We sell hand tools to roofers and duct fitters, and our range has no one-hand tin snips for straight cuts. We want our own, made for daily site work.

1. They cut straight lines and wide curves in mild steel sheet up to 1.2 mm. At the middle of the cutting edge this may take no more than 200 N at the hand. Take the middle of the hand as about 40 mm from the ends of the handles.
2. Each stroke cuts at least 38 mm. A long cut through the middle of a sheet must run on without the cut strips jamming at the joint.
3. They open by themselves when the hand relaxes. With the handles shut, the hand feels no more than 10 N of opening force.
4. Fully open, the grips measure no more than 150 mm across their outsides at the middle of the hand.
5. Shut, they fit the pocket of our tool roll, 260 mm deep and 75 mm wide. They stay shut there, and the thumb of the working hand can free them. They also hang on our 4 mm display hooks.
6. Mass is no more than 450 g.
7. A 350 N squeeze, anywhere in the stroke, leaves no lasting bend.
8. They last 20,000 strokes outdoors, in rain and gloved hands, and survive a 1.5 m drop on to concrete. Users will wipe and oil them.
9. The grips are yellow, the trade's colour for straight cutting.
10. We need 100,000 a year at a factory cost of no more than 6 euros each.

The designer's answer:

**What the sheet asks of the hand**

I start with the cut. Two edges crossing at an angle a shear sheet of thickness t with a force of about τt²/(2 tan a). For mild steel I take τ = 300 MPa. At 1.2 mm and 10.6° between the edges, that is 300 × 1.44 / (2 × 0.187), or about 1,150 N. With 200 N allowed at the hand, I need a ratio of about 6 at mid-edge, plus something for friction and the opening spring.

A plain pair of snips is the cheapest answer, so I size it to fill the 260 mm pocket. The throat cannot start much nearer the bolt than 14 mm, so a 38 mm edge ends at 52 mm and its middle is at 33 mm. The hand is then 260 − 52 − 40 = 168 mm behind the bolt. The ratio is 5.1 and the cut takes about 226 N before friction. It fails, so I use two levers in series.

The handles turn on their own pivot, 28 mm behind the blade bolt when shut. Each handle is pinned to a blade's tang at a point 58.5 mm behind the bolt and 12 mm off the centre line. The blades cross at the bolt, so the jaws close as the tangs close. With the hand 125 mm behind the handle pivot, the ratio is about 7.0 at mid-edge and 4.2 at the tips. The handle pivot floats: it is 31 mm from the bolt when open and 28 mm when shut, so the handle ears need room behind the blade bosses.

Leverage is paid for in travel. The edges uncross back to the throat when the handles are about 36° apart, and I stop them at 40°. The grips then span 133 mm at the hand. Opening to the 150 mm limit would allow about 49° and a fifth more leverage, but at full stretch of the hand on every stroke. I stay at 40°.

**An edge that keeps its angle**

The cutting edge runs from 14 mm to about 56.5 mm ahead of the bolt. It is an arc, so the edges still meet at nearly 11° at the tips. A straight edge between the same ends would meet there at under 6° and need almost twice the force. One edge has serrations at 1 mm pitch, 0.2 mm deep, to stop the sheet sliding out.

The inner faces are relieved behind a narrow land, and the boss slopes down into the jaw so that the strips pass above and below the joint.

**Holding the edges together**

A bolt simply tightened on two hard faces goes from loose to stiff within a few hundredths of a millimetre. I put a disc spring under its head instead. The bolt is screwed into the lower blade until the disc is flat, then eased by 10°, which is 0.03 mm on a 1 mm pitch, and jammed by a nut. The disc holds the blades with about 200 N.

From 25 mm ahead of the bolt, each land rises toward the other jaw, by 0.08 mm at the tip. The edges therefore press where they cross. The blades rock on the boss's heel, 8.5 mm behind the bolt, so a crossing 39 mm ahead gets 200 × 8.5 / 47.5 = 36 N.

The price is that a heavy cut can flatten the disc. The edges then part by up to 0.03 × 33.5 / 8.5 = 0.12 mm, most of all where the lands begin to rise, besides the jaws' own flexing. That flexing must still be worked out to show that 1.2 mm sheet shears cleanly there.

**One forging, one pressing**

Six euros at 100,000 a year settles how many different tools I can pay for. Both blades come from one drop forging in 42CrMo4. One is turned over; its hole is tapped M8 × 1, while the other's is reamed for the bolt's 7.9 mm shank. Each tang is cranked back on to the cutting plane, so both handles lie in one plane. The tang's cheeks are milled to 7.8 mm to fill an 8 mm channel. The forging has 6° of draft and rounded corners.

The blades are hardened right through to 56 HRC. A softer body with a separately hardened edge would be tougher but needs a second heat treatment on every blade. I take the single step for cost. It leaves hard tangs and a hard thread, and whether they survive the drop is open; if they crack, the body must be softer and the edge hardened separately.

Both handles are one pressing too, in 2 mm S600MC. A forged handle would need a slot milled for the tang; a folded channel has it already. Both ears are stepped the same way by 1.05 mm, just over half the sheet, so that a second handle turned over nests with 0.1 mm between the ears. The pivot holes are drilled in line after folding, and the handle is painted.

At 350 N the channel bends most just behind the closing lugs: 350 N × 78 mm over about 250 mm³ is 110 MPa. That is comfortable, but the end of the ear's step is a sharp local detail and worries me more. In S355 I estimate local yielding there from about 224 N, which is below a full-thickness cut at the tips. S600MC lifts the estimate to 224 × 600 / 355 = 379 N. I accept that this sheet costs more and is harder on the press tools.

**Screws that set their own play**

The joints must stay free with their nuts tight. Each small screw has a 5 mm plain shank, a little longer than the parts it joins, and the locknut tightens on the shank's end. The pivot screw's shank is 14.2 mm for the four nested ears. On the 12 mm channel the same screw leaves 2.2 mm, which is a 1.5 mm latch plus 0.7 mm for a wave washer. So it serves there as well. The third screw has a 6.5 mm post under its head for the latch to hook. All are headed and thread-rolled in 23MnB4, hardened and nickel plated. The blade bolt is headed from the same steel and blackened.

The latch is a pressed and hardened C45 plate. The opening spring pulls the post into its hook with about 0.94 N·m / 30.5 mm = 31 N. A slight squeeze frees it for the thumb.

**A spring between the ears**

There is 5.9 mm between the inner ears, and up to three wires lie side by side. Square wire of 1.7 mm takes 5.1 mm. Round wire of equal bending strength would be 2.03 mm and take 6.1 mm, so I use square. The rate is about 0.73 N·m per radian. With 34° of preload the hand feels 3.4 N open and 7.5 N shut. The stress peaks near 1,210 MPa before the coil's curvature adds about 9%, which makes some 1,320 MPa.

**Grips, bought parts and assembly**

The grips are injection moulded in yellow TPE, each with a guard. They are stretched on until two pips drop into holes in the handle. The palm grip carries the hanging eye. I buy the disc spring, M8 × 1 nut, three M4 locknuts, wave washer and nylon spring sleeve.

The upper blade is pinned into the far handle with the latch post. The lower blade goes into the near handle, then the spring on its sleeve, held wound in a fixture, and then the far half. Disc spring, pivot screw and blade bolt follow, then washer, latch and the near tang screw. The bolt is set, the remaining nuts are fitted, and the grips go on last.

**Check against the brief**

1. Hand force: not yet shown. The cut takes about 165 N at mid-edge, under 190 N with the spring and the friction of blades and pins. But τ and friction are estimates, and 40 mm from the palm grip's end the arm is only 118.6 mm, which adds 5%. Cuts must be measured, and the linkage given more leverage if they exceed 200 N. At the very tips 1.2 mm sheet takes about 270 N. Wide curves are to be tested.
2. Cut per stroke: met, about 40 mm in 1.2 mm sheet, which stops about 2 mm short of the throat. Passage of the strips is to be tested.
3. Opening force: met, 7.7 N at the hardest squeeze. Opening by itself is to be tested; I estimate that it works with dry friction up to 0.4.
4. Span: met, 133 mm at the hand. The ends of the grips reach about 156 mm, which small hands will notice.
5. Pocket and hook: met, 248 mm long and 67 mm across the guards. The hanging hole is 5 × 8 mm. The latch's hold in the pocket and its release by the thumb are to be tested.
6. Mass: met, about 370 g.
7. 350 N squeeze: to be tested. I estimate local yielding at the end of the ear's step from about 379 N, only 8% above the squeeze. Before release the handles must take the squeeze without a lasting bend, and trial pressings must show that the ear's step forms in S600MC without cracking. The jaws, at an estimated 1,270 MPa in a 270 N tip cut, would see 1,270 × 350 / 270, or about 1,650 MPa, at 350 N. That must be checked against the hardened steel's yield, and the jaws thickened if it is too much; they also need a proof load.
8. Life, weather, gloved use and drop: to be tested. The spring is highly stressed, 56 HRC costs the blades toughness, the ground faces rely on oil, and the grips' pull-off force is unknown. The spring's wire grade must be chosen and its fatigue life worked out first.
9. Colour: met.
10. Volume and cost: the processes suit 100,000 a year; not costed, so the 6 euros stays open until every piece and the assembly are priced. The shared forging, pressing and screw serve the price.

design.py (build123d, millimetres) builds the pieces and their assembly, and ends with product, the parts list, where each made piece names the folder of its shop programs. Its other words: bodies: what moves as one, the first standing still; joins: how the copies of a body hold; joints: a tree, each at 0 in the pose drawn; after: joints that move first; holds_by: the pair that keeps a setting, or hand, or load; flexible: thin and springy; stops: copies that meet at the end of a range; loops: pins that close a linkage; springs: their two ends; order: each copy with the way it comes from, and how far; show: about six seconds of the product at work; stands: false if it is held, hung or bolted down; yearly: how many are made in a year; spec: the ratings, loads, sizes and flows of such a product.

FILE: design.py
"""Straight-cut aviation snips, shut and latched. X runs from the blade bolt toward the grips; the pieces' Z = 0 is the cutting plane."""
from functools import cache
from math import asin, atan2, cos, degrees, hypot, radians, sin, tan

from build123d import *


# Linkage: blade bolt at the origin, handle pivot on the centre line, a tang pivot to each side
PIVOT, EYE, PIN_HOLE = (28, 0), (58.5, 12), 5.2
OPEN = 40  # between the handles, when their horns meet
SQUEEZE = 1.8  # past the latched place, when their lugs meet

# Blade. Outlines are lists of (x, y, corner radius)
BOSS_T, TANG_T, DRAFT, BLADE_ROUND = 6, 6.8, 6, 1
TANG_END = [(40, 10, 40), (55, 6, 12), (64.5, 6, 5.5), (64.5, 18, 5.5), (46, 18, 20)]
HEEL = 8.5  # the back of the boss
BLADE = [(-12, 1.5, 2), (-8, -13.5, 3), (1.5, -13.5, 9), (HEEL, -5.5, 12), (HEEL, 3, 5), (23, 10, 20), *TANG_END, (32, 21.5, 25), (5, 21.5, 6)]
CRANK_ANGLE, CRANK_FROM, CRANK_TO = 37, 14.5, 19.5  # the ramp that sets the tang on the cutting plane
FACE_STEP = 1  # where the machined inner face meets the ramp
BROW_ANGLE, BROW_FROM, BROW_TO, BROW_DROP = 15, -8, -12, 2  # the slope from the boss down to the jaw
SCOOP, SCOOP_R = (19, 4), 10  # room for the handle's horn
PAD, PAD_L, PAD_W, PAD_DEEP = (25, 15), 17, 7, 0.8
CHEEK, CHEEK_PLAY = [(21, 5, 0), (70, 5, 0), (70, 22, 0), (48, 22, 0)], 0.2  # within this outline the tang is raised on both sides and milled to fill its channel
# The jaw as forged, with stock for its bevel. Rows are x, inner side, outer side, height
JAW = [(-56.7, 0, -1.4, 1.2), (-56.2, 1, -2.3, 2.1), (-54.5, 1.7, -3.1, 3), (-48, 2.3, -4.7, 4), (-39, 2.8, -6.5, 4.7),
       (-30, 3.1, -8.3, 5), (-21, 3.1, -10.3, 5.2), (-14, 2.8, -11.8, 5.2), (-9, 5, -12.9, 5.2), (-5, 8.5, -13, 5.2)]
LAND = [(-80, 1, 0), (-40, -2.5, 60), (-13, -3.5, 12), (12, -40, 0), (-80, -40, 0)]  # the inner face is relieved within this outline
RELIEF = (-3, -10, 0.9)
SET, SET_FROM = 0.08, -25  # from here to the tip the land is ground to rise toward the other jaw, so that the edges press where they cross
ROCK = 0.05  # the blades are drawn unsprung, rocked back on their heels by this angle; the disc spring under the bolt's head springs the jaws, which then press with 25 to 45 N
EDGE = [(-14, 2.2), (-35, 1.8), (-58, 0.3)]  # an arc through these, from the throat to the tip
RUN_OUT = 2  # the radius by which the bevel leaves the jaw at the throat
TOOTH_PITCH, TOOTH_DEEP = 1, 0.2
BEVEL = 60
BOLT_D, BOLT_PITCH = 8, 1
BOLT_SINK, THREAD_SINK = 8.6, 9.6  # room for the radius under the bolt's head, and for the run-out of its thread

# Handle
SHEET, WIDTH = 2, 12
BEND_R = 2  # the rounded back is two bends with a flat between them
BACK, BACK_SLOPE = (53, 24.2), -1.2  # the outside of the channel's back
BACK_L, TAIL_L = 128, 11  # the tail tapers through the bends to the flat of the back, and reaches into the grip's tip
NOTCH_R = 3  # where the back meets the shoulders
EAR, EAR_R, STEP = (PIVOT[0], 0.7), 8, 1.05  # the ear lies off the pivot toward its own wall, and so clears the step in the other handle
HORN_R, LUG_R = 13, (33, 37)
SHOULDER = [(39.5, 21.3, 10), (17.5, 10.8, 9)]
SLIT = [(36, 1.2, 0), (59.5, 1.7, 1)]
LIP = [(70, 6.1, 10), (148, 9.7, 30)]  # inside the grip
TAIL_HOLE = (96, 13.5)  # takes the grip's pips; the handle is also hung for painting by it

# Grips. Rows are x, inner side, outer side, half thickness, fullness of the corners
PALM = [(85.5, 4.8, 26, 8.3, 1), (90, 4.8, 25.9, 8.3, 1), (100, 4.8, 25.8, 8.4, 1), (115, 4.9, 25.6, 8.6, 1), (130, 5.2, 25.2, 8.6, 1),
        (145, 6, 24.7, 8.4, 0.9), (159, 8, 24.3, 8.1, 0.8), (170, 11.5, 24.3, 7.6, 0.7), (178, 15.5, 25, 6, 0.65),
        (183.5, 19, 25.8, 4.2, 0.6), (186, 21.3, 25.7, 2.5, 0.55), (186.6, 22.5, 24.9, 1.2, 0.55)]
FINGER = [(85.5, 4.8, 26, 8.3, 1), (88, 4.8, 25.9, 8.3, 1), (92, 4.8, 25.7, 8.3, 1), (99, 4.8, 25.6, 8.4, 1), (108, 4.9, 26.6, 8.5, 1),
          (118, 5.1, 26.4, 8.6, 1), (128, 5.4, 26.5, 8.6, 1), (139, 5.8, 24.8, 8.5, 0.95), (151, 6.5, 26.6, 8.4, 0.9), (162, 7.6, 25.2, 8.1, 0.8),
          (172, 9.5, 26.3, 7.7, 0.7), (181, 12, 26.5, 6.4, 0.65), (187.5, 15, 24.8, 4.7, 0.6), (190.8, 18, 22.5, 2.4, 0.55), (191.3, 19, 21.4, 1.2, 0.55)]
MOUTH_ROUND = 0.8
PALM_GUARD, FINGER_GUARD = 95.5, 113
GUARD = [(20, 10, 7), (24.5, 6.2, 7.2), (27.3, 3.7, 7.5), (29.8, 3, 7.3), (32, 2.5, 6.4), (33.4, 1, 3.8)]  # y, half length, half thickness
HANGER, HANGER_LEAN, HANGER_OUT, HANGER_T = (165.7, 6.3), -8, (5.2, 8.8), 3.5
HANGER_IN, HANGER_SHIFT = (2.5, 4), -2
CORE_DRAFT = 0.6  # the room in a grip tapers from its mouth, to 0.9 tight a side at the handle's tail
CORE_LIP = (6.8, 9.7, 15, 19)  # its inner side at the mouth, at the bend of the lip, and where the tail begins and ends
PIP_H, PIP_TAPER = 0.5, 30  # a pip in each cheek drops into the handle's tail hole and keeps the grip on

# Latch, about its eye
LATCH_T, LATCH_R, LATCH_BEND_R = 1.5, 5.6, 2.25
LATCH_SWING = (-2, 47)  # from the post to the handle's ear
LATCH_REAR, LATCH_TOP, LATCH_FRONT = [(4.3, 9, 25), (4.8, 15.5, 2)], (2, 32.5, 3), (-3.3, 12, 20)
HOOK_R, HOOK_LEAN, HOOK_L, HOOK_NECK = 3.7, 12, 8.3, 21.1  # the hook leans in, so that the post sits past centre
TAB, TAB_ANGLE, TAB_L, TAB_H = (-6.5, 20.2), 65, 10.2, 5.3
RIB, RIB_L, RIB_W, RIB_H = (0, 11.5), 4.8, 2, 0.6
WASHER_T, WASHER_D, WASHER_BORE = 0.5, 10, 5.3

# Screws and nuts
HEAD_D, HEAD_RIM, HEAD_H = 9, 0.8, 3.2
CROSS_ARM, CROSS_DEEP = [(0.7, -0.7), (2.2, -0.4), (2.2, 0.4)], 2.5  # one arm of the No. 2 cross recess, with upright walls
POST_D, POST_H = 6.5, 4.5
PIN_D, END_PLAY = 5, 0.1  # a screw's plain shank spans its whole joint, and its nut is tightened on the shank's end
SCREW_D, SCREW_PITCH, THREAD_L, NECK_D, NECK_L = 4, 0.7, 7, 3.1, 1
BOLT_AF, BOLT_HEAD_H = 11, 4.5
BOLT_L, BOLT_SHANK_D, BOLT_CONE = 21, 7.9, 0.5
DISC_D, DISC_BORE, DISC_T, DISC_CONE = 12.5, 8.4, 0.4, 0.3  # the disc spring under the bolt's head holds the blades together with 200 N
DISC_LEFT = 0.03  # the bolt is drawn up until the disc is flat, eased by 10 degrees and jammed by its nut; a cut can part the bosses no further
BLADE_NUT, LOCKNUT = (BOLT_D, 13, 6.8), (SCREW_D, 7, 3.2, 1.8)  # thread, flats, height, nylon collar

# Spring; its coil lies on a sleeve round the pivot screw, and its toes press on the floors of the channels
WIRE, WIRE_CORNER = 1.7, 0.2  # square wire, for the most torque in the room between the ears
COIL_R, COIL_PITCH, TURNS = 7, 1.85, 2.5
COIL_LEAN = 3.8  # the coil leans between the ears, so that its end turns lie flat on them
PRELOAD = 34  # left in it when the handles are open
LEG_TOE, LEG_L, KNEE_ANGLE, KNEE_R = 16, 33.5, 47, 5  # the legs are drawn unloaded; shut, they bow outward and still pass the tangs by 0.7
SHIN_L, FOOT_ANGLE = 20, 6.5
SPACER_SLEEVE_D, SPACER_SLEEVE_BORE, SPACER_SLEEVE_L, SPACER_SLEEVE_EDGE = 10, 5.3, 5, 0.2

HALF, OUTER_R = WIDTH / 2, BEND_R + SHEET
CHEEK_T = WIDTH - 2 * SHEET - CHEEK_PLAY
SCREW_SHANK, POST_SHANK = WIDTH + 2 * STEP + END_PLAY, WIDTH + END_PLAY
LATCH_Z = SCREW_SHANK - HALF - LATCH_T  # leaves the wave washer a gap of 0.7
CROSS = [(k * x - j * y, j * x + k * y) for k, j in ((1, 0), (0, 1), (-1, 0), (0, -1)) for x, y in CROSS_ARM]
COIL_ANGLE = round(360 * TURNS) + 2 * LEG_TOE
COIL_H = COIL_PITCH * COIL_ANGLE / 360
BOLT_SHANK = BOSS_T + DISC_T
BOLT_Z = BOLT_SHANK + DISC_LEFT
HEIGHT = BOLT_L - BOLT_Z  # of the cutting plane over the floor
ON_FLOOR = (Align.CENTER, Align.CENTER, Align.MIN)


def polar(centre, length, angle):
    return centre[0] + length * cos(radians(angle)), centre[1] + length * sin(radians(angle))


def on_back(along, inward):
    return polar(polar(BACK, along, BACK_SLOPE), inward, BACK_SLOPE - 90)


def back_y(x):
    return BACK[1] + (x - BACK[0]) * tan(radians(BACK_SLOPE))


def outline(corners):
    with BuildSketch() as sketch:
        with BuildLine():
            FilletPolyline([c[:2] for c in corners], radius=[c[2] for c in corners], close=True)
        make_face()
    face = sketch.face()
    return face if face.normal_at().Z > 0 else -face


def quadrant(x, side, crown, high, full, lean):
    """A quarter of a section across X, from its side on Z = 0 to its crown. full: 0.55 is an ellipse, 1 nearly square."""
    return Edge.make_bezier((x, side, 0), (x, side + lean * (crown - side), full * high), (x, crown + full * (side - crown) * (1 - lean), high), (x, crown, high))


def jaw_section(x, inner, outer, high):
    ridge = inner + 0.55 * (outer - inner)
    return Face(Wire([quadrant(x, inner, ridge, high, 0.65, 0.27), quadrant(x, outer, ridge, high, 0.75, 0.15), Edge.make_line((x, outer), (x, inner))]))


def across(point, angle):
    """The upright plane through a point whose normal lies at that angle to X."""
    return Plane((*point, 0), x_dir=polar((0, 0), 1, angle + 90), z_dir=polar((0, 0), 1, angle))


def blade_slab(high):
    with BuildPart() as slab:
        extrude(outline(BLADE), high)
        draft(slab.faces().filter_by(Plane.XY, reverse=True), Plane.XY, DRAFT)
        fillet(slab.faces().sort_by(Axis.Z)[-1].edges(), BLADE_ROUND)
    return slab.part


def tang_cheeks(high):
    with BuildPart() as cheeks:
        add(blade_slab(BOSS_T))
        extrude(outline(CHEEK), high, taper=DRAFT, mode=Mode.INTERSECT)
        mirror(about=Plane.XY)
    return cheeks.part


@cache
def make_forging():
    """Both blades are cut from this forging."""
    tang, crank = TANG_T / 2, across((0, 0), CRANK_ANGLE - 90)
    with BuildPart() as blade:
        add(blade_slab(BOSS_T))
        with BuildSketch(crank):
            Polygon((CRANK_FROM, BOSS_T), (2 * CRANK_TO - CRANK_FROM, TANG_T - BOSS_T), (80, TANG_T - BOSS_T), (80, BOSS_T), align=None)
        extrude(amount=50, both=True, mode=Mode.SUBTRACT)
        with BuildSketch(across((0, 0), BROW_ANGLE - 90)):
            Polygon((BROW_FROM, BOSS_T), (BROW_TO, BOSS_T), (BROW_TO, BOSS_T - BROW_DROP), align=None)
        extrude(amount=50, both=True, mode=Mode.SUBTRACT)
        with Locations((*SCOOP, tang - 1)):
            Cone(SCOOP_R, SCOOP_R + 2, 4, align=ON_FLOOR, mode=Mode.SUBTRACT)
        add(blade_slab(tang))
        mirror(blade_slab(tang), Plane.XY)
        with BuildSketch(crank):
            Polygon((-30, -tang), (CRANK_TO, -tang), (CRANK_FROM, -FACE_STEP), (CRANK_FROM, 0), (-30, 0), align=None)
        extrude(amount=50, both=True, mode=Mode.SUBTRACT)
        add(tang_cheeks(CHEEK_T / 2))
        loft([jaw_section(*row) for row in JAW])
        extrude(outline(LAND), Vector(RELIEF).length, dir=RELIEF, mode=Mode.SUBTRACT)
        for side in (1, -1):
            with BuildSketch(Plane((*PAD, side * tang), x_dir=(1, 0, 0), z_dir=(0, 0, -side))):
                SlotOverall(PAD_L, PAD_W)
            extrude(amount=PAD_DEEP, taper=30, mode=Mode.SUBTRACT)
    return blade.part


def cutting_edge(deep):
    """The crests and roots of the serration, from the throat to the tip."""
    arc = Edge.make_three_point_arc(*EDGE)
    count = 2 * round(arc.length / TOOTH_PITCH)
    return [((arc @ (i / count)).X, (arc @ (i / count)).Y - deep * (i % 2)) for i in range(count + 1)]


def faces_at(part, z):
    return part.faces().filter_by(Plane.XY).filter_by_position(Axis.Z, z - 0.01, z + 0.01)


def jaw_set():
    """The wedge by which the land stands proud of the cutting plane."""
    tip = EDGE[-1][0]
    with BuildPart() as wedge:
        extrude(faces_at(make_forging(), 0), 2 * SET)
        with BuildSketch(Plane.XZ):
            Polygon((SET_FROM, 0), (tip, 0), (tip, -SET), align=None)
        extrude(amount=50, both=True, mode=Mode.INTERSECT)
    return wedge.part


def make_blade(serrated, sink):
    throat, tip, lean = EDGE[0], EDGE[-1], (0, -cos(radians(BEVEL)), sin(radians(BEVEL)))
    with BuildPart() as blade:
        add([make_forging(), jaw_set()])
        with BuildSketch(Plane(-Vector(lean))):
            with BuildLine():
                if serrated:
                    Polyline(cutting_edge(TOOTH_DEEP))
                else:
                    ThreePointArc(EDGE)
                Polyline(tip, (tip[0], BOSS_T), (throat[0], BOSS_T), throat)
            make_face()
        extrude(amount=BOSS_T + 2, dir=lean, mode=Mode.SUBTRACT)
        with Locations((throat[0], throat[1] + RUN_OUT)):
            Cone(RUN_OUT, RUN_OUT + BOSS_T / tan(radians(BEVEL)), BOSS_T, align=ON_FLOOR, mode=Mode.SUBTRACT)
        for face, d in ((-Plane.XY, sink), (Plane.XY.offset(BOSS_T), BOLT_SINK)):
            with Locations(face):
                CounterSinkHole(BOLT_D / 2, d / 2, counter_sink_angle=90)
        with Locations(EYE):
            Hole(PIN_HOLE / 2)
    return blade.part


def make_upper_blade():
    return make_blade(serrated=True, sink=BOLT_SINK)


def make_lower_blade():
    return make_blade(serrated=False, sink=THREAD_SINK)  # its bolt hole is tapped M8 x 1


def handle_wall():
    """One wall of the channel without its ear: horn, closing lug, lip, the line of the bend and shoulder."""
    lug = [(*polar(PIVOT, r, SQUEEZE / 2), 1) for r in LUG_R]
    return outline([(*polar(PIVOT, HORN_R, 180 - OPEN / 2), 0.8), (*PIVOT, 0), *SLIT, *lug, *LIP,
                    (*on_back(BACK_L - TAIL_L, OUTER_R), 0), (*on_back(-NOTCH_R, OUTER_R), 0), *SHOULDER])


def tail_scrap():
    """What the blank's straight taper takes off one bend: after folding, its edge winds from the wall to the back."""
    with BuildPart() as scrap:
        for k in range(-1, 6):
            with BuildSketch(across(on_back(BACK_L - TAIL_L * (1 - k / 4), OUTER_R), BACK_SLOPE)):
                with Locations(Location((0, HALF - OUTER_R), 90 - 22.5 * k)):
                    Polygon((1, 0), (2 * OUTER_R, 0), (0, 2 * OUTER_R), (0, 1), align=None)
        loft()
    return scrap.part


def make_handle():
    """Both ears are half-sheared the same way, so that two like handles nest."""
    ear = Pos(EAR) * Circle(EAR_R)
    with BuildPart() as handle:
        with BuildSketch(across(on_back(-NOTCH_R, OUTER_R), BACK_SLOPE)):
            with Locations((-OUTER_R, 0)):
                RectangleRounded(4 * OUTER_R, WIDTH, OUTER_R)
                RectangleRounded(4 * OUTER_R - 2 * SHEET, WIDTH - 2 * SHEET, BEND_R, mode=Mode.SUBTRACT)
            split(bisect_by=Plane.YZ)
        extrude(amount=NOTCH_R + BACK_L)
        with BuildSketch():
            SlotCenterPoint(on_back(-NOTCH_R, -OUTER_R), on_back(-NOTCH_R, OUTER_R - NOTCH_R), 2 * NOTCH_R)
        extrude(amount=WIDTH, both=True, mode=Mode.SUBTRACT)
        add([tail_scrap(), tail_scrap().mirror(Plane.XY)], mode=Mode.SUBTRACT)
        for z in (HALF - SHEET, -HALF):
            extrude(Pos(Z=z) * (handle_wall() - ear), SHEET, dir=(0, 0, 1))
            extrude(Pos(Z=z - STEP) * ear, SHEET, dir=(0, 0, 1))
        with Locations(PIVOT, EYE, TAIL_HOLE):
            Hole(PIN_HOLE / 2)
    return handle.part


def grip_section(x, inner, outer, half, full):
    crown = inner + 0.4 * (outer - inner)
    sides = [(inner, full), (outer, min(full, 0.7))]
    return Face(Wire([quadrant(x, side, crown, high, k, 0.03) for high in (half, -half) for side, k in sides]))


def grip_core():
    """The room for the handle. It ends with the handle's tail."""
    mouth, tail, end = PALM[0][0] - 1, on_back(BACK_L - TAIL_L, 0)[0], on_back(BACK_L, 0)[0]
    rows = [(x, y, back_y(x), HALF - (x - mouth) * tan(radians(CORE_DRAFT)), OUTER_R) for x, y in zip((mouth, LIP[1][0], tail), CORE_LIP)]
    with BuildPart() as core:
        for x, inner, outer, half, r in [*rows, (end, CORE_LIP[-1], back_y(end), HALF - OUTER_R, 0.5)]:
            with BuildSketch(Plane.YZ.offset(x)):
                add(outline([(inner, -half, 0.3), (outer, -half, r), (outer, half, r), (inner, half, 0.3)]))
        loft(ruled=True)
        for side in (1, -1):
            with BuildSketch(Plane((*TAIL_HOLE, side * HALF), z_dir=(0, 0, -side))):
                Circle(PIN_HOLE / 2)
            extrude(amount=PIP_H, taper=PIP_TAPER, mode=Mode.SUBTRACT)
    return core.part


def grip_outside(rows, guard, hanger=False):
    with BuildPart() as grip:
        loft([grip_section(*row) for row in rows])
        fillet(grip.faces().sort_by(Axis.X)[0].edges(), MOUTH_ROUND)
        for y, long, half in GUARD:
            with BuildSketch(Plane.XZ.offset(-y)):
                with Locations((guard, 0)):
                    Ellipse(long, half)
        loft()
        if hanger:
            with BuildPart() as eye:
                with BuildSketch():
                    with Locations(Location(HANGER, HANGER_LEAN)):
                        Ellipse(*HANGER_OUT)
                        with Locations((0, HANGER_SHIFT)):
                            Ellipse(*HANGER_IN, mode=Mode.SUBTRACT)
                extrude(amount=HANGER_T / 2, both=True)
                fillet(eye.edges().filter_by(Plane.XY), 1)
    return grip.part


def make_palm_grip():
    with BuildPart() as grip:
        add(grip_outside(PALM, PALM_GUARD, hanger=True))
        add(grip_core(), mode=Mode.SUBTRACT)
    return grip.part


def make_finger_grip():
    with BuildPart() as grip:
        add(grip_outside(FINGER, FINGER_GUARD))
        add(grip_core(), mode=Mode.SUBTRACT)
    return grip.part


def latch_plate():
    """The flat of the latch as far as the bend of its tab."""
    crook = (-HOOK_R, 2 * EYE[1] + POST_D / 2 + HOOK_R * (tan(radians(45 + HOOK_LEAN / 2)) - 1))
    with BuildSketch() as plate:
        add(outline([(*polar((0, 0), LATCH_R, 8), 0), *LATCH_REAR, (-HOOK_R, HOOK_NECK, 3), (*crook, HOOK_R), (*polar(crook, HOOK_L, -HOOK_LEAN), 1), LATCH_TOP,
                     (*polar(TAB, TAB_L + 2.8, TAB_ANGLE), 1), (*TAB, 0), LATCH_FRONT, (*polar((0, 0), LATCH_R, 166), 0)]))
        Circle(LATCH_R)
    return plate.face()


def make_latch():
    outer = LATCH_BEND_R + LATCH_T
    with BuildPart() as latch:
        extrude(latch_plate(), LATCH_T)
        Hole(PIN_HOLE / 2)
        with BuildSketch(across(TAB, TAB_ANGLE)):
            add(outline([(-0.5, 0, 0), (outer, 0, outer), (outer, TAB_H, 0), (LATCH_BEND_R, TAB_H, 0), (LATCH_BEND_R, LATCH_T, LATCH_BEND_R), (-0.5, LATCH_T, 0)]))
        extrude(amount=TAB_L)
        for z, mode in ((LATCH_T, Mode.ADD), (0, Mode.SUBTRACT)):
            with BuildSketch(Plane.XY.offset(z)):
                with Locations(RIB):
                    SlotOverall(RIB_L + 2 * RIB_H, RIB_W + 2 * RIB_H, rotation=90)
            extrude(amount=RIB_H, taper=45, mode=mode)
    return latch.part


def shank(d, plain, thread_d, length, cone=0):
    """Corners of a shank's half section, from the axis at its tip up to the radius under the head."""
    return [(0, -length, 0), (thread_d / 2 - 0.4, -length, 0), (thread_d / 2, 0.6 - length, 0), (thread_d / 2, -plain - cone, 0), (d / 2, -plain, 0), (d / 2, 0, 0.2)]


def screw_section(plain, post, thread_d=SCREW_D):
    under = [(POST_D / 2, 0, 0.2), (POST_D / 2, post, 0.3)] if post else []
    rim, top = post + HEAD_RIM, post + HEAD_H
    with BuildSketch() as section:
        add(outline([*shank(PIN_D, plain, thread_d, plain + THREAD_L), *under, (HEAD_D / 2, post, 0.3), (HEAD_D / 2, rim, 0), (0, rim, 0)]))
        with BuildLine():
            TangentArc((0, top), (HEAD_D / 2, rim), tangent=(1, 0))
            Polyline((HEAD_D / 2, rim), (0, rim), (0, top))
        make_face()
    return section.face()


def make_screw(plain, post=0):
    """Shoulder screw: domed head with a cross recess, plain shank, neck and ISO M4 thread. The face that bears on the work is Z = 0."""
    with BuildPart() as screw:
        with BuildSketch(Plane.XZ):
            add(screw_section(plain, post))
            with Locations((NECK_D / 2, -plain)):
                Rectangle(SCREW_D, NECK_L, align=(Align.MIN, Align.MAX), mode=Mode.SUBTRACT)
        revolve()
        with BuildSketch(Plane.XY.offset(post + HEAD_H)):
            Polygon(*CROSS, align=None)
        extrude(amount=-CROSS_DEEP, mode=Mode.SUBTRACT)
    return screw.part


def make_pivot_screw():
    return make_screw(SCREW_SHANK)


def make_latch_post():
    return make_screw(POST_SHANK, POST_H)


def bolt_section(thread_d=BOLT_D):
    r = 0.6 * BOLT_AF
    return outline([*shank(BOLT_SHANK_D, BOLT_SHANK, thread_d, BOLT_L, BOLT_CONE), (r, 0, 0), (r, BOLT_HEAD_H - 0.6, 0), (BOLT_AF / 2, BOLT_HEAD_H, 0), (0, BOLT_HEAD_H, 0)])

def make_blade_bolt():
    """Plain shank right through the disc spring and the upper blade, ISO M8 x 1 thread for the lower blade and the nut."""
    with BuildPart() as bolt:
        with BuildSketch(Plane.XZ):
            add(bolt_section())
        revolve()
        with BuildSketch():
            RegularPolygon(BOLT_AF / 2, 6, major_radius=False)
        extrude(amount=BOLT_L, both=True, mode=Mode.INTERSECT)
    return bolt.part


def spring_leg():
    """The far leg about the pivot: where it leaves the coil, its knee, its heel and its toe on the channel's floor."""
    root = polar((0, 0), COIL_R, 90 - LEG_TOE)
    knee = polar(root, LEG_L, -LEG_TOE)
    heel = polar(knee, SHIN_L, KNEE_ANGLE)
    rise = (back_y(PIVOT[0] + heel[0]) - heel[1]) * cos(radians(BACK_SLOPE)) - SHEET - WIRE / 2 - COIL_H / 2 * sin(radians(COIL_LEAN))
    return [root, knee, heel, polar(heel, rise / sin(radians(FOOT_ANGLE - BACK_SLOPE)), FOOT_ANGLE)]


def make_spring():
    coil = Helix(COIL_PITCH, COIL_H, COIL_R, (0, 0, -COIL_H / 2)).edge().rotate(Axis.Z, 90 - LEG_TOE)
    with BuildPart() as spring:
        with BuildLine() as path:
            leg = FilletPolyline([(x, y, -COIL_H / 2) for x, y in spring_leg()], radius=KNEE_R)
            ways = [polar((0, 0), coil.length, angle) for angle in (180 - LEG_TOE, LEG_TOE)]
            add(Edge.make_spline([coil @ (i / 40) for i in range(41)], [Vector(w) for w in ways], parameters=[i / 40 for i in range(41)], scale=False))
            add(leg.rotate(Axis.X, 180))
        wire = path.wire()
        with BuildSketch(Plane(wire @ 0, x_dir=(0, 0, 1), z_dir=wire % 0)):
            RectangleRounded(WIRE, WIRE, WIRE_CORNER)
        sweep(path=wire, binormal=Pos(Z=WIRE) * wire)
    return spring.part


def make_spring_sleeve():
    with BuildPart() as sleeve:
        Cylinder(SPACER_SLEEVE_D / 2, SPACER_SLEEVE_L, align=ON_FLOOR)
        chamfer(sleeve.edges().filter_by(GeomType.CIRCLE), SPACER_SLEEVE_EDGE)
        Cylinder(SPACER_SLEEVE_BORE / 2, SPACER_SLEEVE_L, align=ON_FLOOR, mode=Mode.SUBTRACT)
    return sleeve.part


def make_nut(d, flats, high, collar=0):
    """ISO 8673, or ISO 10511 with its nylon collar."""
    with BuildPart() as nut:
        with BuildSketch():
            RegularPolygon(flats / 2, 6, major_radius=False)
        extrude(amount=high)
        with BuildSketch(Plane.XZ):
            Polygon((0, 0), (flats / 2, 0), (0.58 * flats, 0.1 * d), (0.58 * flats, high - 0.1 * d), (flats / 2, high), (0, high), align=None)
        revolve(mode=Mode.INTERSECT)
        if collar:
            with Locations((0, 0, high)):
                Cone(0.47 * flats, 0.4 * flats, collar, align=ON_FLOOR)
        Hole(d / 2)
    return nut.part


def make_blade_nut():
    return make_nut(*BLADE_NUT)


def make_locknut():
    return make_nut(*LOCKNUT)


def make_wave_washer():
    """DIN 137: its friction keeps the latch where it is put."""
    with BuildPart() as washer:  # drawn flat; its wave fills the gap under the latch
        with BuildSketch():
            Circle(WASHER_D / 2)
            Circle(WASHER_BORE / 2, mode=Mode.SUBTRACT)
        extrude(amount=WASHER_T)
    return washer.part


def make_disc_spring():
    """Drawn unloaded: its outer edge stands on the upper blade, and the bolt's head presses its inner edge down."""
    with BuildPart() as disc:
        with BuildSketch(Plane.XZ):
            Polygon((DISC_D / 2, 0), (DISC_D / 2, DISC_T), (DISC_BORE / 2, DISC_CONE + DISC_T), (DISC_BORE / 2, DISC_CONE), align=None)
        revolve()
    return disc.part


def at(point, z=0):
    return [*point, HEIGHT + z]


def thread(d, pitch, start, end, male=True):
    return [{"male": male, "d": d, "pitch": pitch, "from": [0, 0, start], "to": [0, 0, end]}]


def jaw_angle(handles):
    """Between the blades, when the handles stand at this angle."""
    eye = Vector(EYE[0] - PIVOT[0], EYE[1]).rotate(Axis.Z, handles / 2)
    return 2 * degrees(asin(eye.Y / hypot(*EYE)) - atan2(EYE[1], EYE[0]))


NEAR_EYE, OVER, UP = (EYE[0], -EYE[1]), (180, 0, 0), [0, 0, 1]
ROCKED, COIL = Location((HEEL, 0, 0), (0, ROCK, 0)) * Pos(-HEEL), Location(at(PIVOT), (COIL_LEAN, 0, 0))
TOES = [list((COIL * Rot(X=turn) * Pos(*spring_leg()[3], -COIL_H / 2)).position) for turn in (0, 180)]
STROKE, UNLATCHED = (-SQUEEZE, OPEN), {"latch": LATCH_SWING[1]}

if __name__ == "__main__":
    handle, screw, locknut = make_handle(), make_pivot_screw(), make_locknut()
    assembly = Compound(children=[
        Location(at((0, 0)), OVER) * handle,  # Handle-1
        Location(at((0, 0))) * handle,  # Handle-2
        Location(at((0, 0)), OVER) * make_finger_grip(),  # Finger grip-1
        Location(at((0, 0))) * make_palm_grip(),  # Palm grip-1
        Location(at((0, 0))) * ROCKED * make_upper_blade(),  # Upper blade-1
        Location(at((0, 0)), OVER) * ROCKED * make_lower_blade(),  # Lower blade-1
        Location(at((0, 0), BOSS_T)) * make_disc_spring(),  # Disc spring-1
        Location(at((0, 0), BOLT_Z), (0, 0, 45)) * make_blade_bolt(),  # Blade bolt-1
        Location(at((0, 0), -BOSS_T), OVER) * make_blade_nut(),  # Blade nut-1
        Location(at(PIVOT, HALF + STEP), (0, 0, 20)) * screw,  # Pivot screw-1
        Location(at(NEAR_EYE, LATCH_Z + LATCH_T), (0, 0, 45)) * screw,  # Pivot screw-2
        Location(at(EYE, HALF), (0, 0, 45)) * make_latch_post(),  # Latch post-1
        Location(at(PIVOT, HALF + STEP - SCREW_SHANK), OVER) * locknut,  # Locknut-1
        Location(at(NEAR_EYE, -HALF), OVER) * locknut,  # Locknut-2
        Location(at(EYE, HALF - POST_SHANK), OVER) * locknut,  # Locknut-3
        Location(at(NEAR_EYE, HALF)) * make_wave_washer(),  # Wave washer-1
        Location(at(NEAR_EYE, LATCH_Z)) * make_latch(),  # Latch-1
        COIL * make_spring(),  # Spring-1
        Location(at(PIVOT, -SPACER_SLEEVE_L / 2)) * make_spring_sleeve(),  # Spring sleeve-1
    ])

product = {
    "name": "Aviation snips, straight cut, 250 mm",
    "yearly": 100000,
    "pieces": {
        "Handle": {"folder": "handle", "material": "structural steel S600MC", "finish": "#8b8688 paint"},
        "Finger grip": {"folder": "finger_grip", "material": "TPE", "finish": "#f6d21e plastic"},
        "Palm grip": {"folder": "palm_grip", "material": "TPE", "finish": "#f6d21e plastic"},
        "Upper blade": {"folder": "upper_blade", "material": "alloy steel 42CrMo4", "finish": "blackened steel"},
        "Lower blade": {"folder": "lower_blade", "material": "alloy steel 42CrMo4", "finish": "blackened steel",
                        "threads": thread(BOLT_D, BOLT_PITCH, 0, BOSS_T, male=False)},
        "Blade bolt": {"folder": "blade_bolt", "material": "bolt steel 23MnB4", "finish": "blackened steel",
                       "threads": thread(BOLT_D, BOLT_PITCH, -BOLT_SHANK - BOLT_CONE, -BOLT_L)},
        "Pivot screw": {"folder": "pivot_screw", "material": "bolt steel 23MnB4", "finish": "nickel",
                        "threads": thread(SCREW_D, SCREW_PITCH, -SCREW_SHANK - NECK_L, -SCREW_SHANK - THREAD_L)},
        "Latch post": {"folder": "latch_post", "material": "bolt steel 23MnB4", "finish": "nickel",
                       "threads": thread(SCREW_D, SCREW_PITCH, -POST_SHANK - NECK_L, -POST_SHANK - THREAD_L)},
        "Latch": {"folder": "latch", "material": "steel C45", "finish": "nickel"},
        "Spring": {"folder": "spring", "material": "spring steel", "finish": "blackened steel"},  # phosphated, hard-drawn square wire
        "Spring sleeve": {"bought": "round spacer M5 x 5, bore 5.3, outside 10, nylon", "material": "pa6", "finish": "black plastic", "grams": 0.322},
        "Blade nut": {"bought": "hexagon nut ISO 8673 M8x1", "material": "steel", "finish": "blackened steel", "grams": 5,
                      "threads": thread(BOLT_D, BOLT_PITCH, 0, BLADE_NUT[2], male=False)},
        "Locknut": {"bought": "ISO10511 M4"},
        "Wave washer": {"bought": "DIN137 M5"},
        "Disc spring": {"bought": "disc spring 12.5 x 8.4 x 0.4, 0.7 high, 210 N flat", "material": "spring steel 51CrV4", "finish": "blackened steel", "grams": 0.21, "flexible": True},
    },
    "bodies": {
        "near handle": ["Handle-1", "Finger grip-1", "Pivot screw-2", "Locknut-2", "Wave washer-1"],
        "far handle": ["Handle-2", "Palm grip-1", "Latch post-1", "Locknut-3"],
        "lower blade": ["Lower blade-1", "Blade bolt-1", "Blade nut-1"],  # the nut is jammed against this blade and locks the bolt
        "upper blade": ["Upper blade-1", "Disc spring-1"],
        "latch": ["Latch-1"],
        "pivot pin": ["Pivot screw-1", "Locknut-1"],
    },
    "joins": [["Finger grip-1", "Handle-1", "snap"], ["Palm grip-1", "Handle-2", "snap"]],  # stretched on until their pips drop into the tail holes
    "joints": [
        {"name": "handles", "type": "hinge", "on": "near handle", "moves": "far handle", "at": at(PIVOT), "axis": UP, "range": STROKE, "after": UNLATCHED},
        {"name": "pin", "type": "hinge", "on": "near handle", "moves": "pivot pin", "at": at(PIVOT), "axis": UP},
        {"name": "tang", "type": "hinge", "on": "near handle", "moves": "lower blade", "at": at(NEAR_EYE), "axis": UP, "range": [(a - jaw_angle(a)) / 2 for a in STROKE], "after": UNLATCHED},
        {"name": "jaws", "type": "hinge", "on": "lower blade", "moves": "upper blade", "at": at((0, 0)), "axis": UP, "range": [jaw_angle(a) for a in STROKE], "after": UNLATCHED},
        {"name": "latch", "type": "hinge", "on": "near handle", "moves": "latch", "at": at(NEAR_EYE, LATCH_Z), "axis": UP, "range": LATCH_SWING,
         "after": {"handles": -SQUEEZE}, "holds_by": ["Wave washer-1", "Latch-1"]},
    ],
    "loops": [{"between": ["upper blade", "far handle"], "at": at(EYE), "axis": UP}],
    "stops": [{"joint": "handles", "at": end, "between": ["Handle-1", "Handle-2"]} for end in STROKE]
             + [{"joint": "latch", "at": end, "between": ["Latch-1", other]} for end, other in zip(LATCH_SWING, ("Latch post-1", "Handle-1"))],
    "springs": [{"copy": "Spring-1", "from": ["far handle", TOES[0]], "to": ["near handle", TOES[1]]}],
    "order": [
        {"group": "far half", "steps": [
            {"put": ["Handle-2"]},
            {"put": ["Upper blade-1"], "path": [[-13, 0, 0], [0, 40, 0]]},
            {"put": ["Latch post-1"], "from": UP, "travel": 25},
            {"put": ["Locknut-3"], "from": [0, 0, -1], "travel": 10}]},
        {"group": "coil", "steps": [{"put": ["Spring-1"]}, {"put": ["Spring sleeve-1"], "from": UP, "travel": 10}]},
        {"put": ["Handle-1"]},
        {"put": ["Lower blade-1"], "path": [[-13, 0, 0], [0, -40, 0]]},
        {"put": ["@coil"], "from": [0, 1, 0], "travel": 50},  # a fixture holds it wound until the screws are in
        {"put": ["@far half"], "from": [0, 1, 0], "travel": 60},
        {"put": ["Disc spring-1"], "from": UP, "travel": 10},
        {"put": ["Pivot screw-1", "Blade bolt-1"], "from": UP, "travel": 25},
        {"put": ["Wave washer-1"], "from": UP, "travel": 10},
        {"put": ["Latch-1"], "path": [[-2, 0.5, 0], [-8, 0, 0], [0, 0, 15]]},
        {"put": ["Pivot screw-2"], "from": UP, "travel": 25},
        {"put": ["Blade nut-1", "Locknut-1", "Locknut-2"], "from": [0, 0, -1], "travel": 10},
        {"put": ["Finger grip-1", "Palm grip-1"], "from": [1, 0, 0], "travel": 100},
    ],
    "show": [
        {"move": {"handles": -SQUEEZE}, "seconds": 0.4},
        {"move": UNLATCHED, "seconds": 0.7},
        {"move": {"handles": OPEN}, "seconds": 1},
        {"move": {"handles": 0}, "seconds": 1},
        {"move": {"handles": OPEN}, "seconds": 0.8},
        {"move": {"handles": -SQUEEZE}, "seconds": 1},
        {"move": {"latch": 0}, "seconds": 0.7},
        {"move": {"handles": 0}, "seconds": 0.4},
    ],
    "stands": False,
    "spec": {"size": [250, None, None], "grams": 370,
             "work": [{"drive": "handles", "by": "hand", "out": "jaws", "travel": 20, "newtons": 54000}],
             "loads": [{"on": "Palm grip-1", "newtons": 356, "way": [0, -1, 0], "at": at((PIVOT[0] + 125, BACK[1]))}]},
}
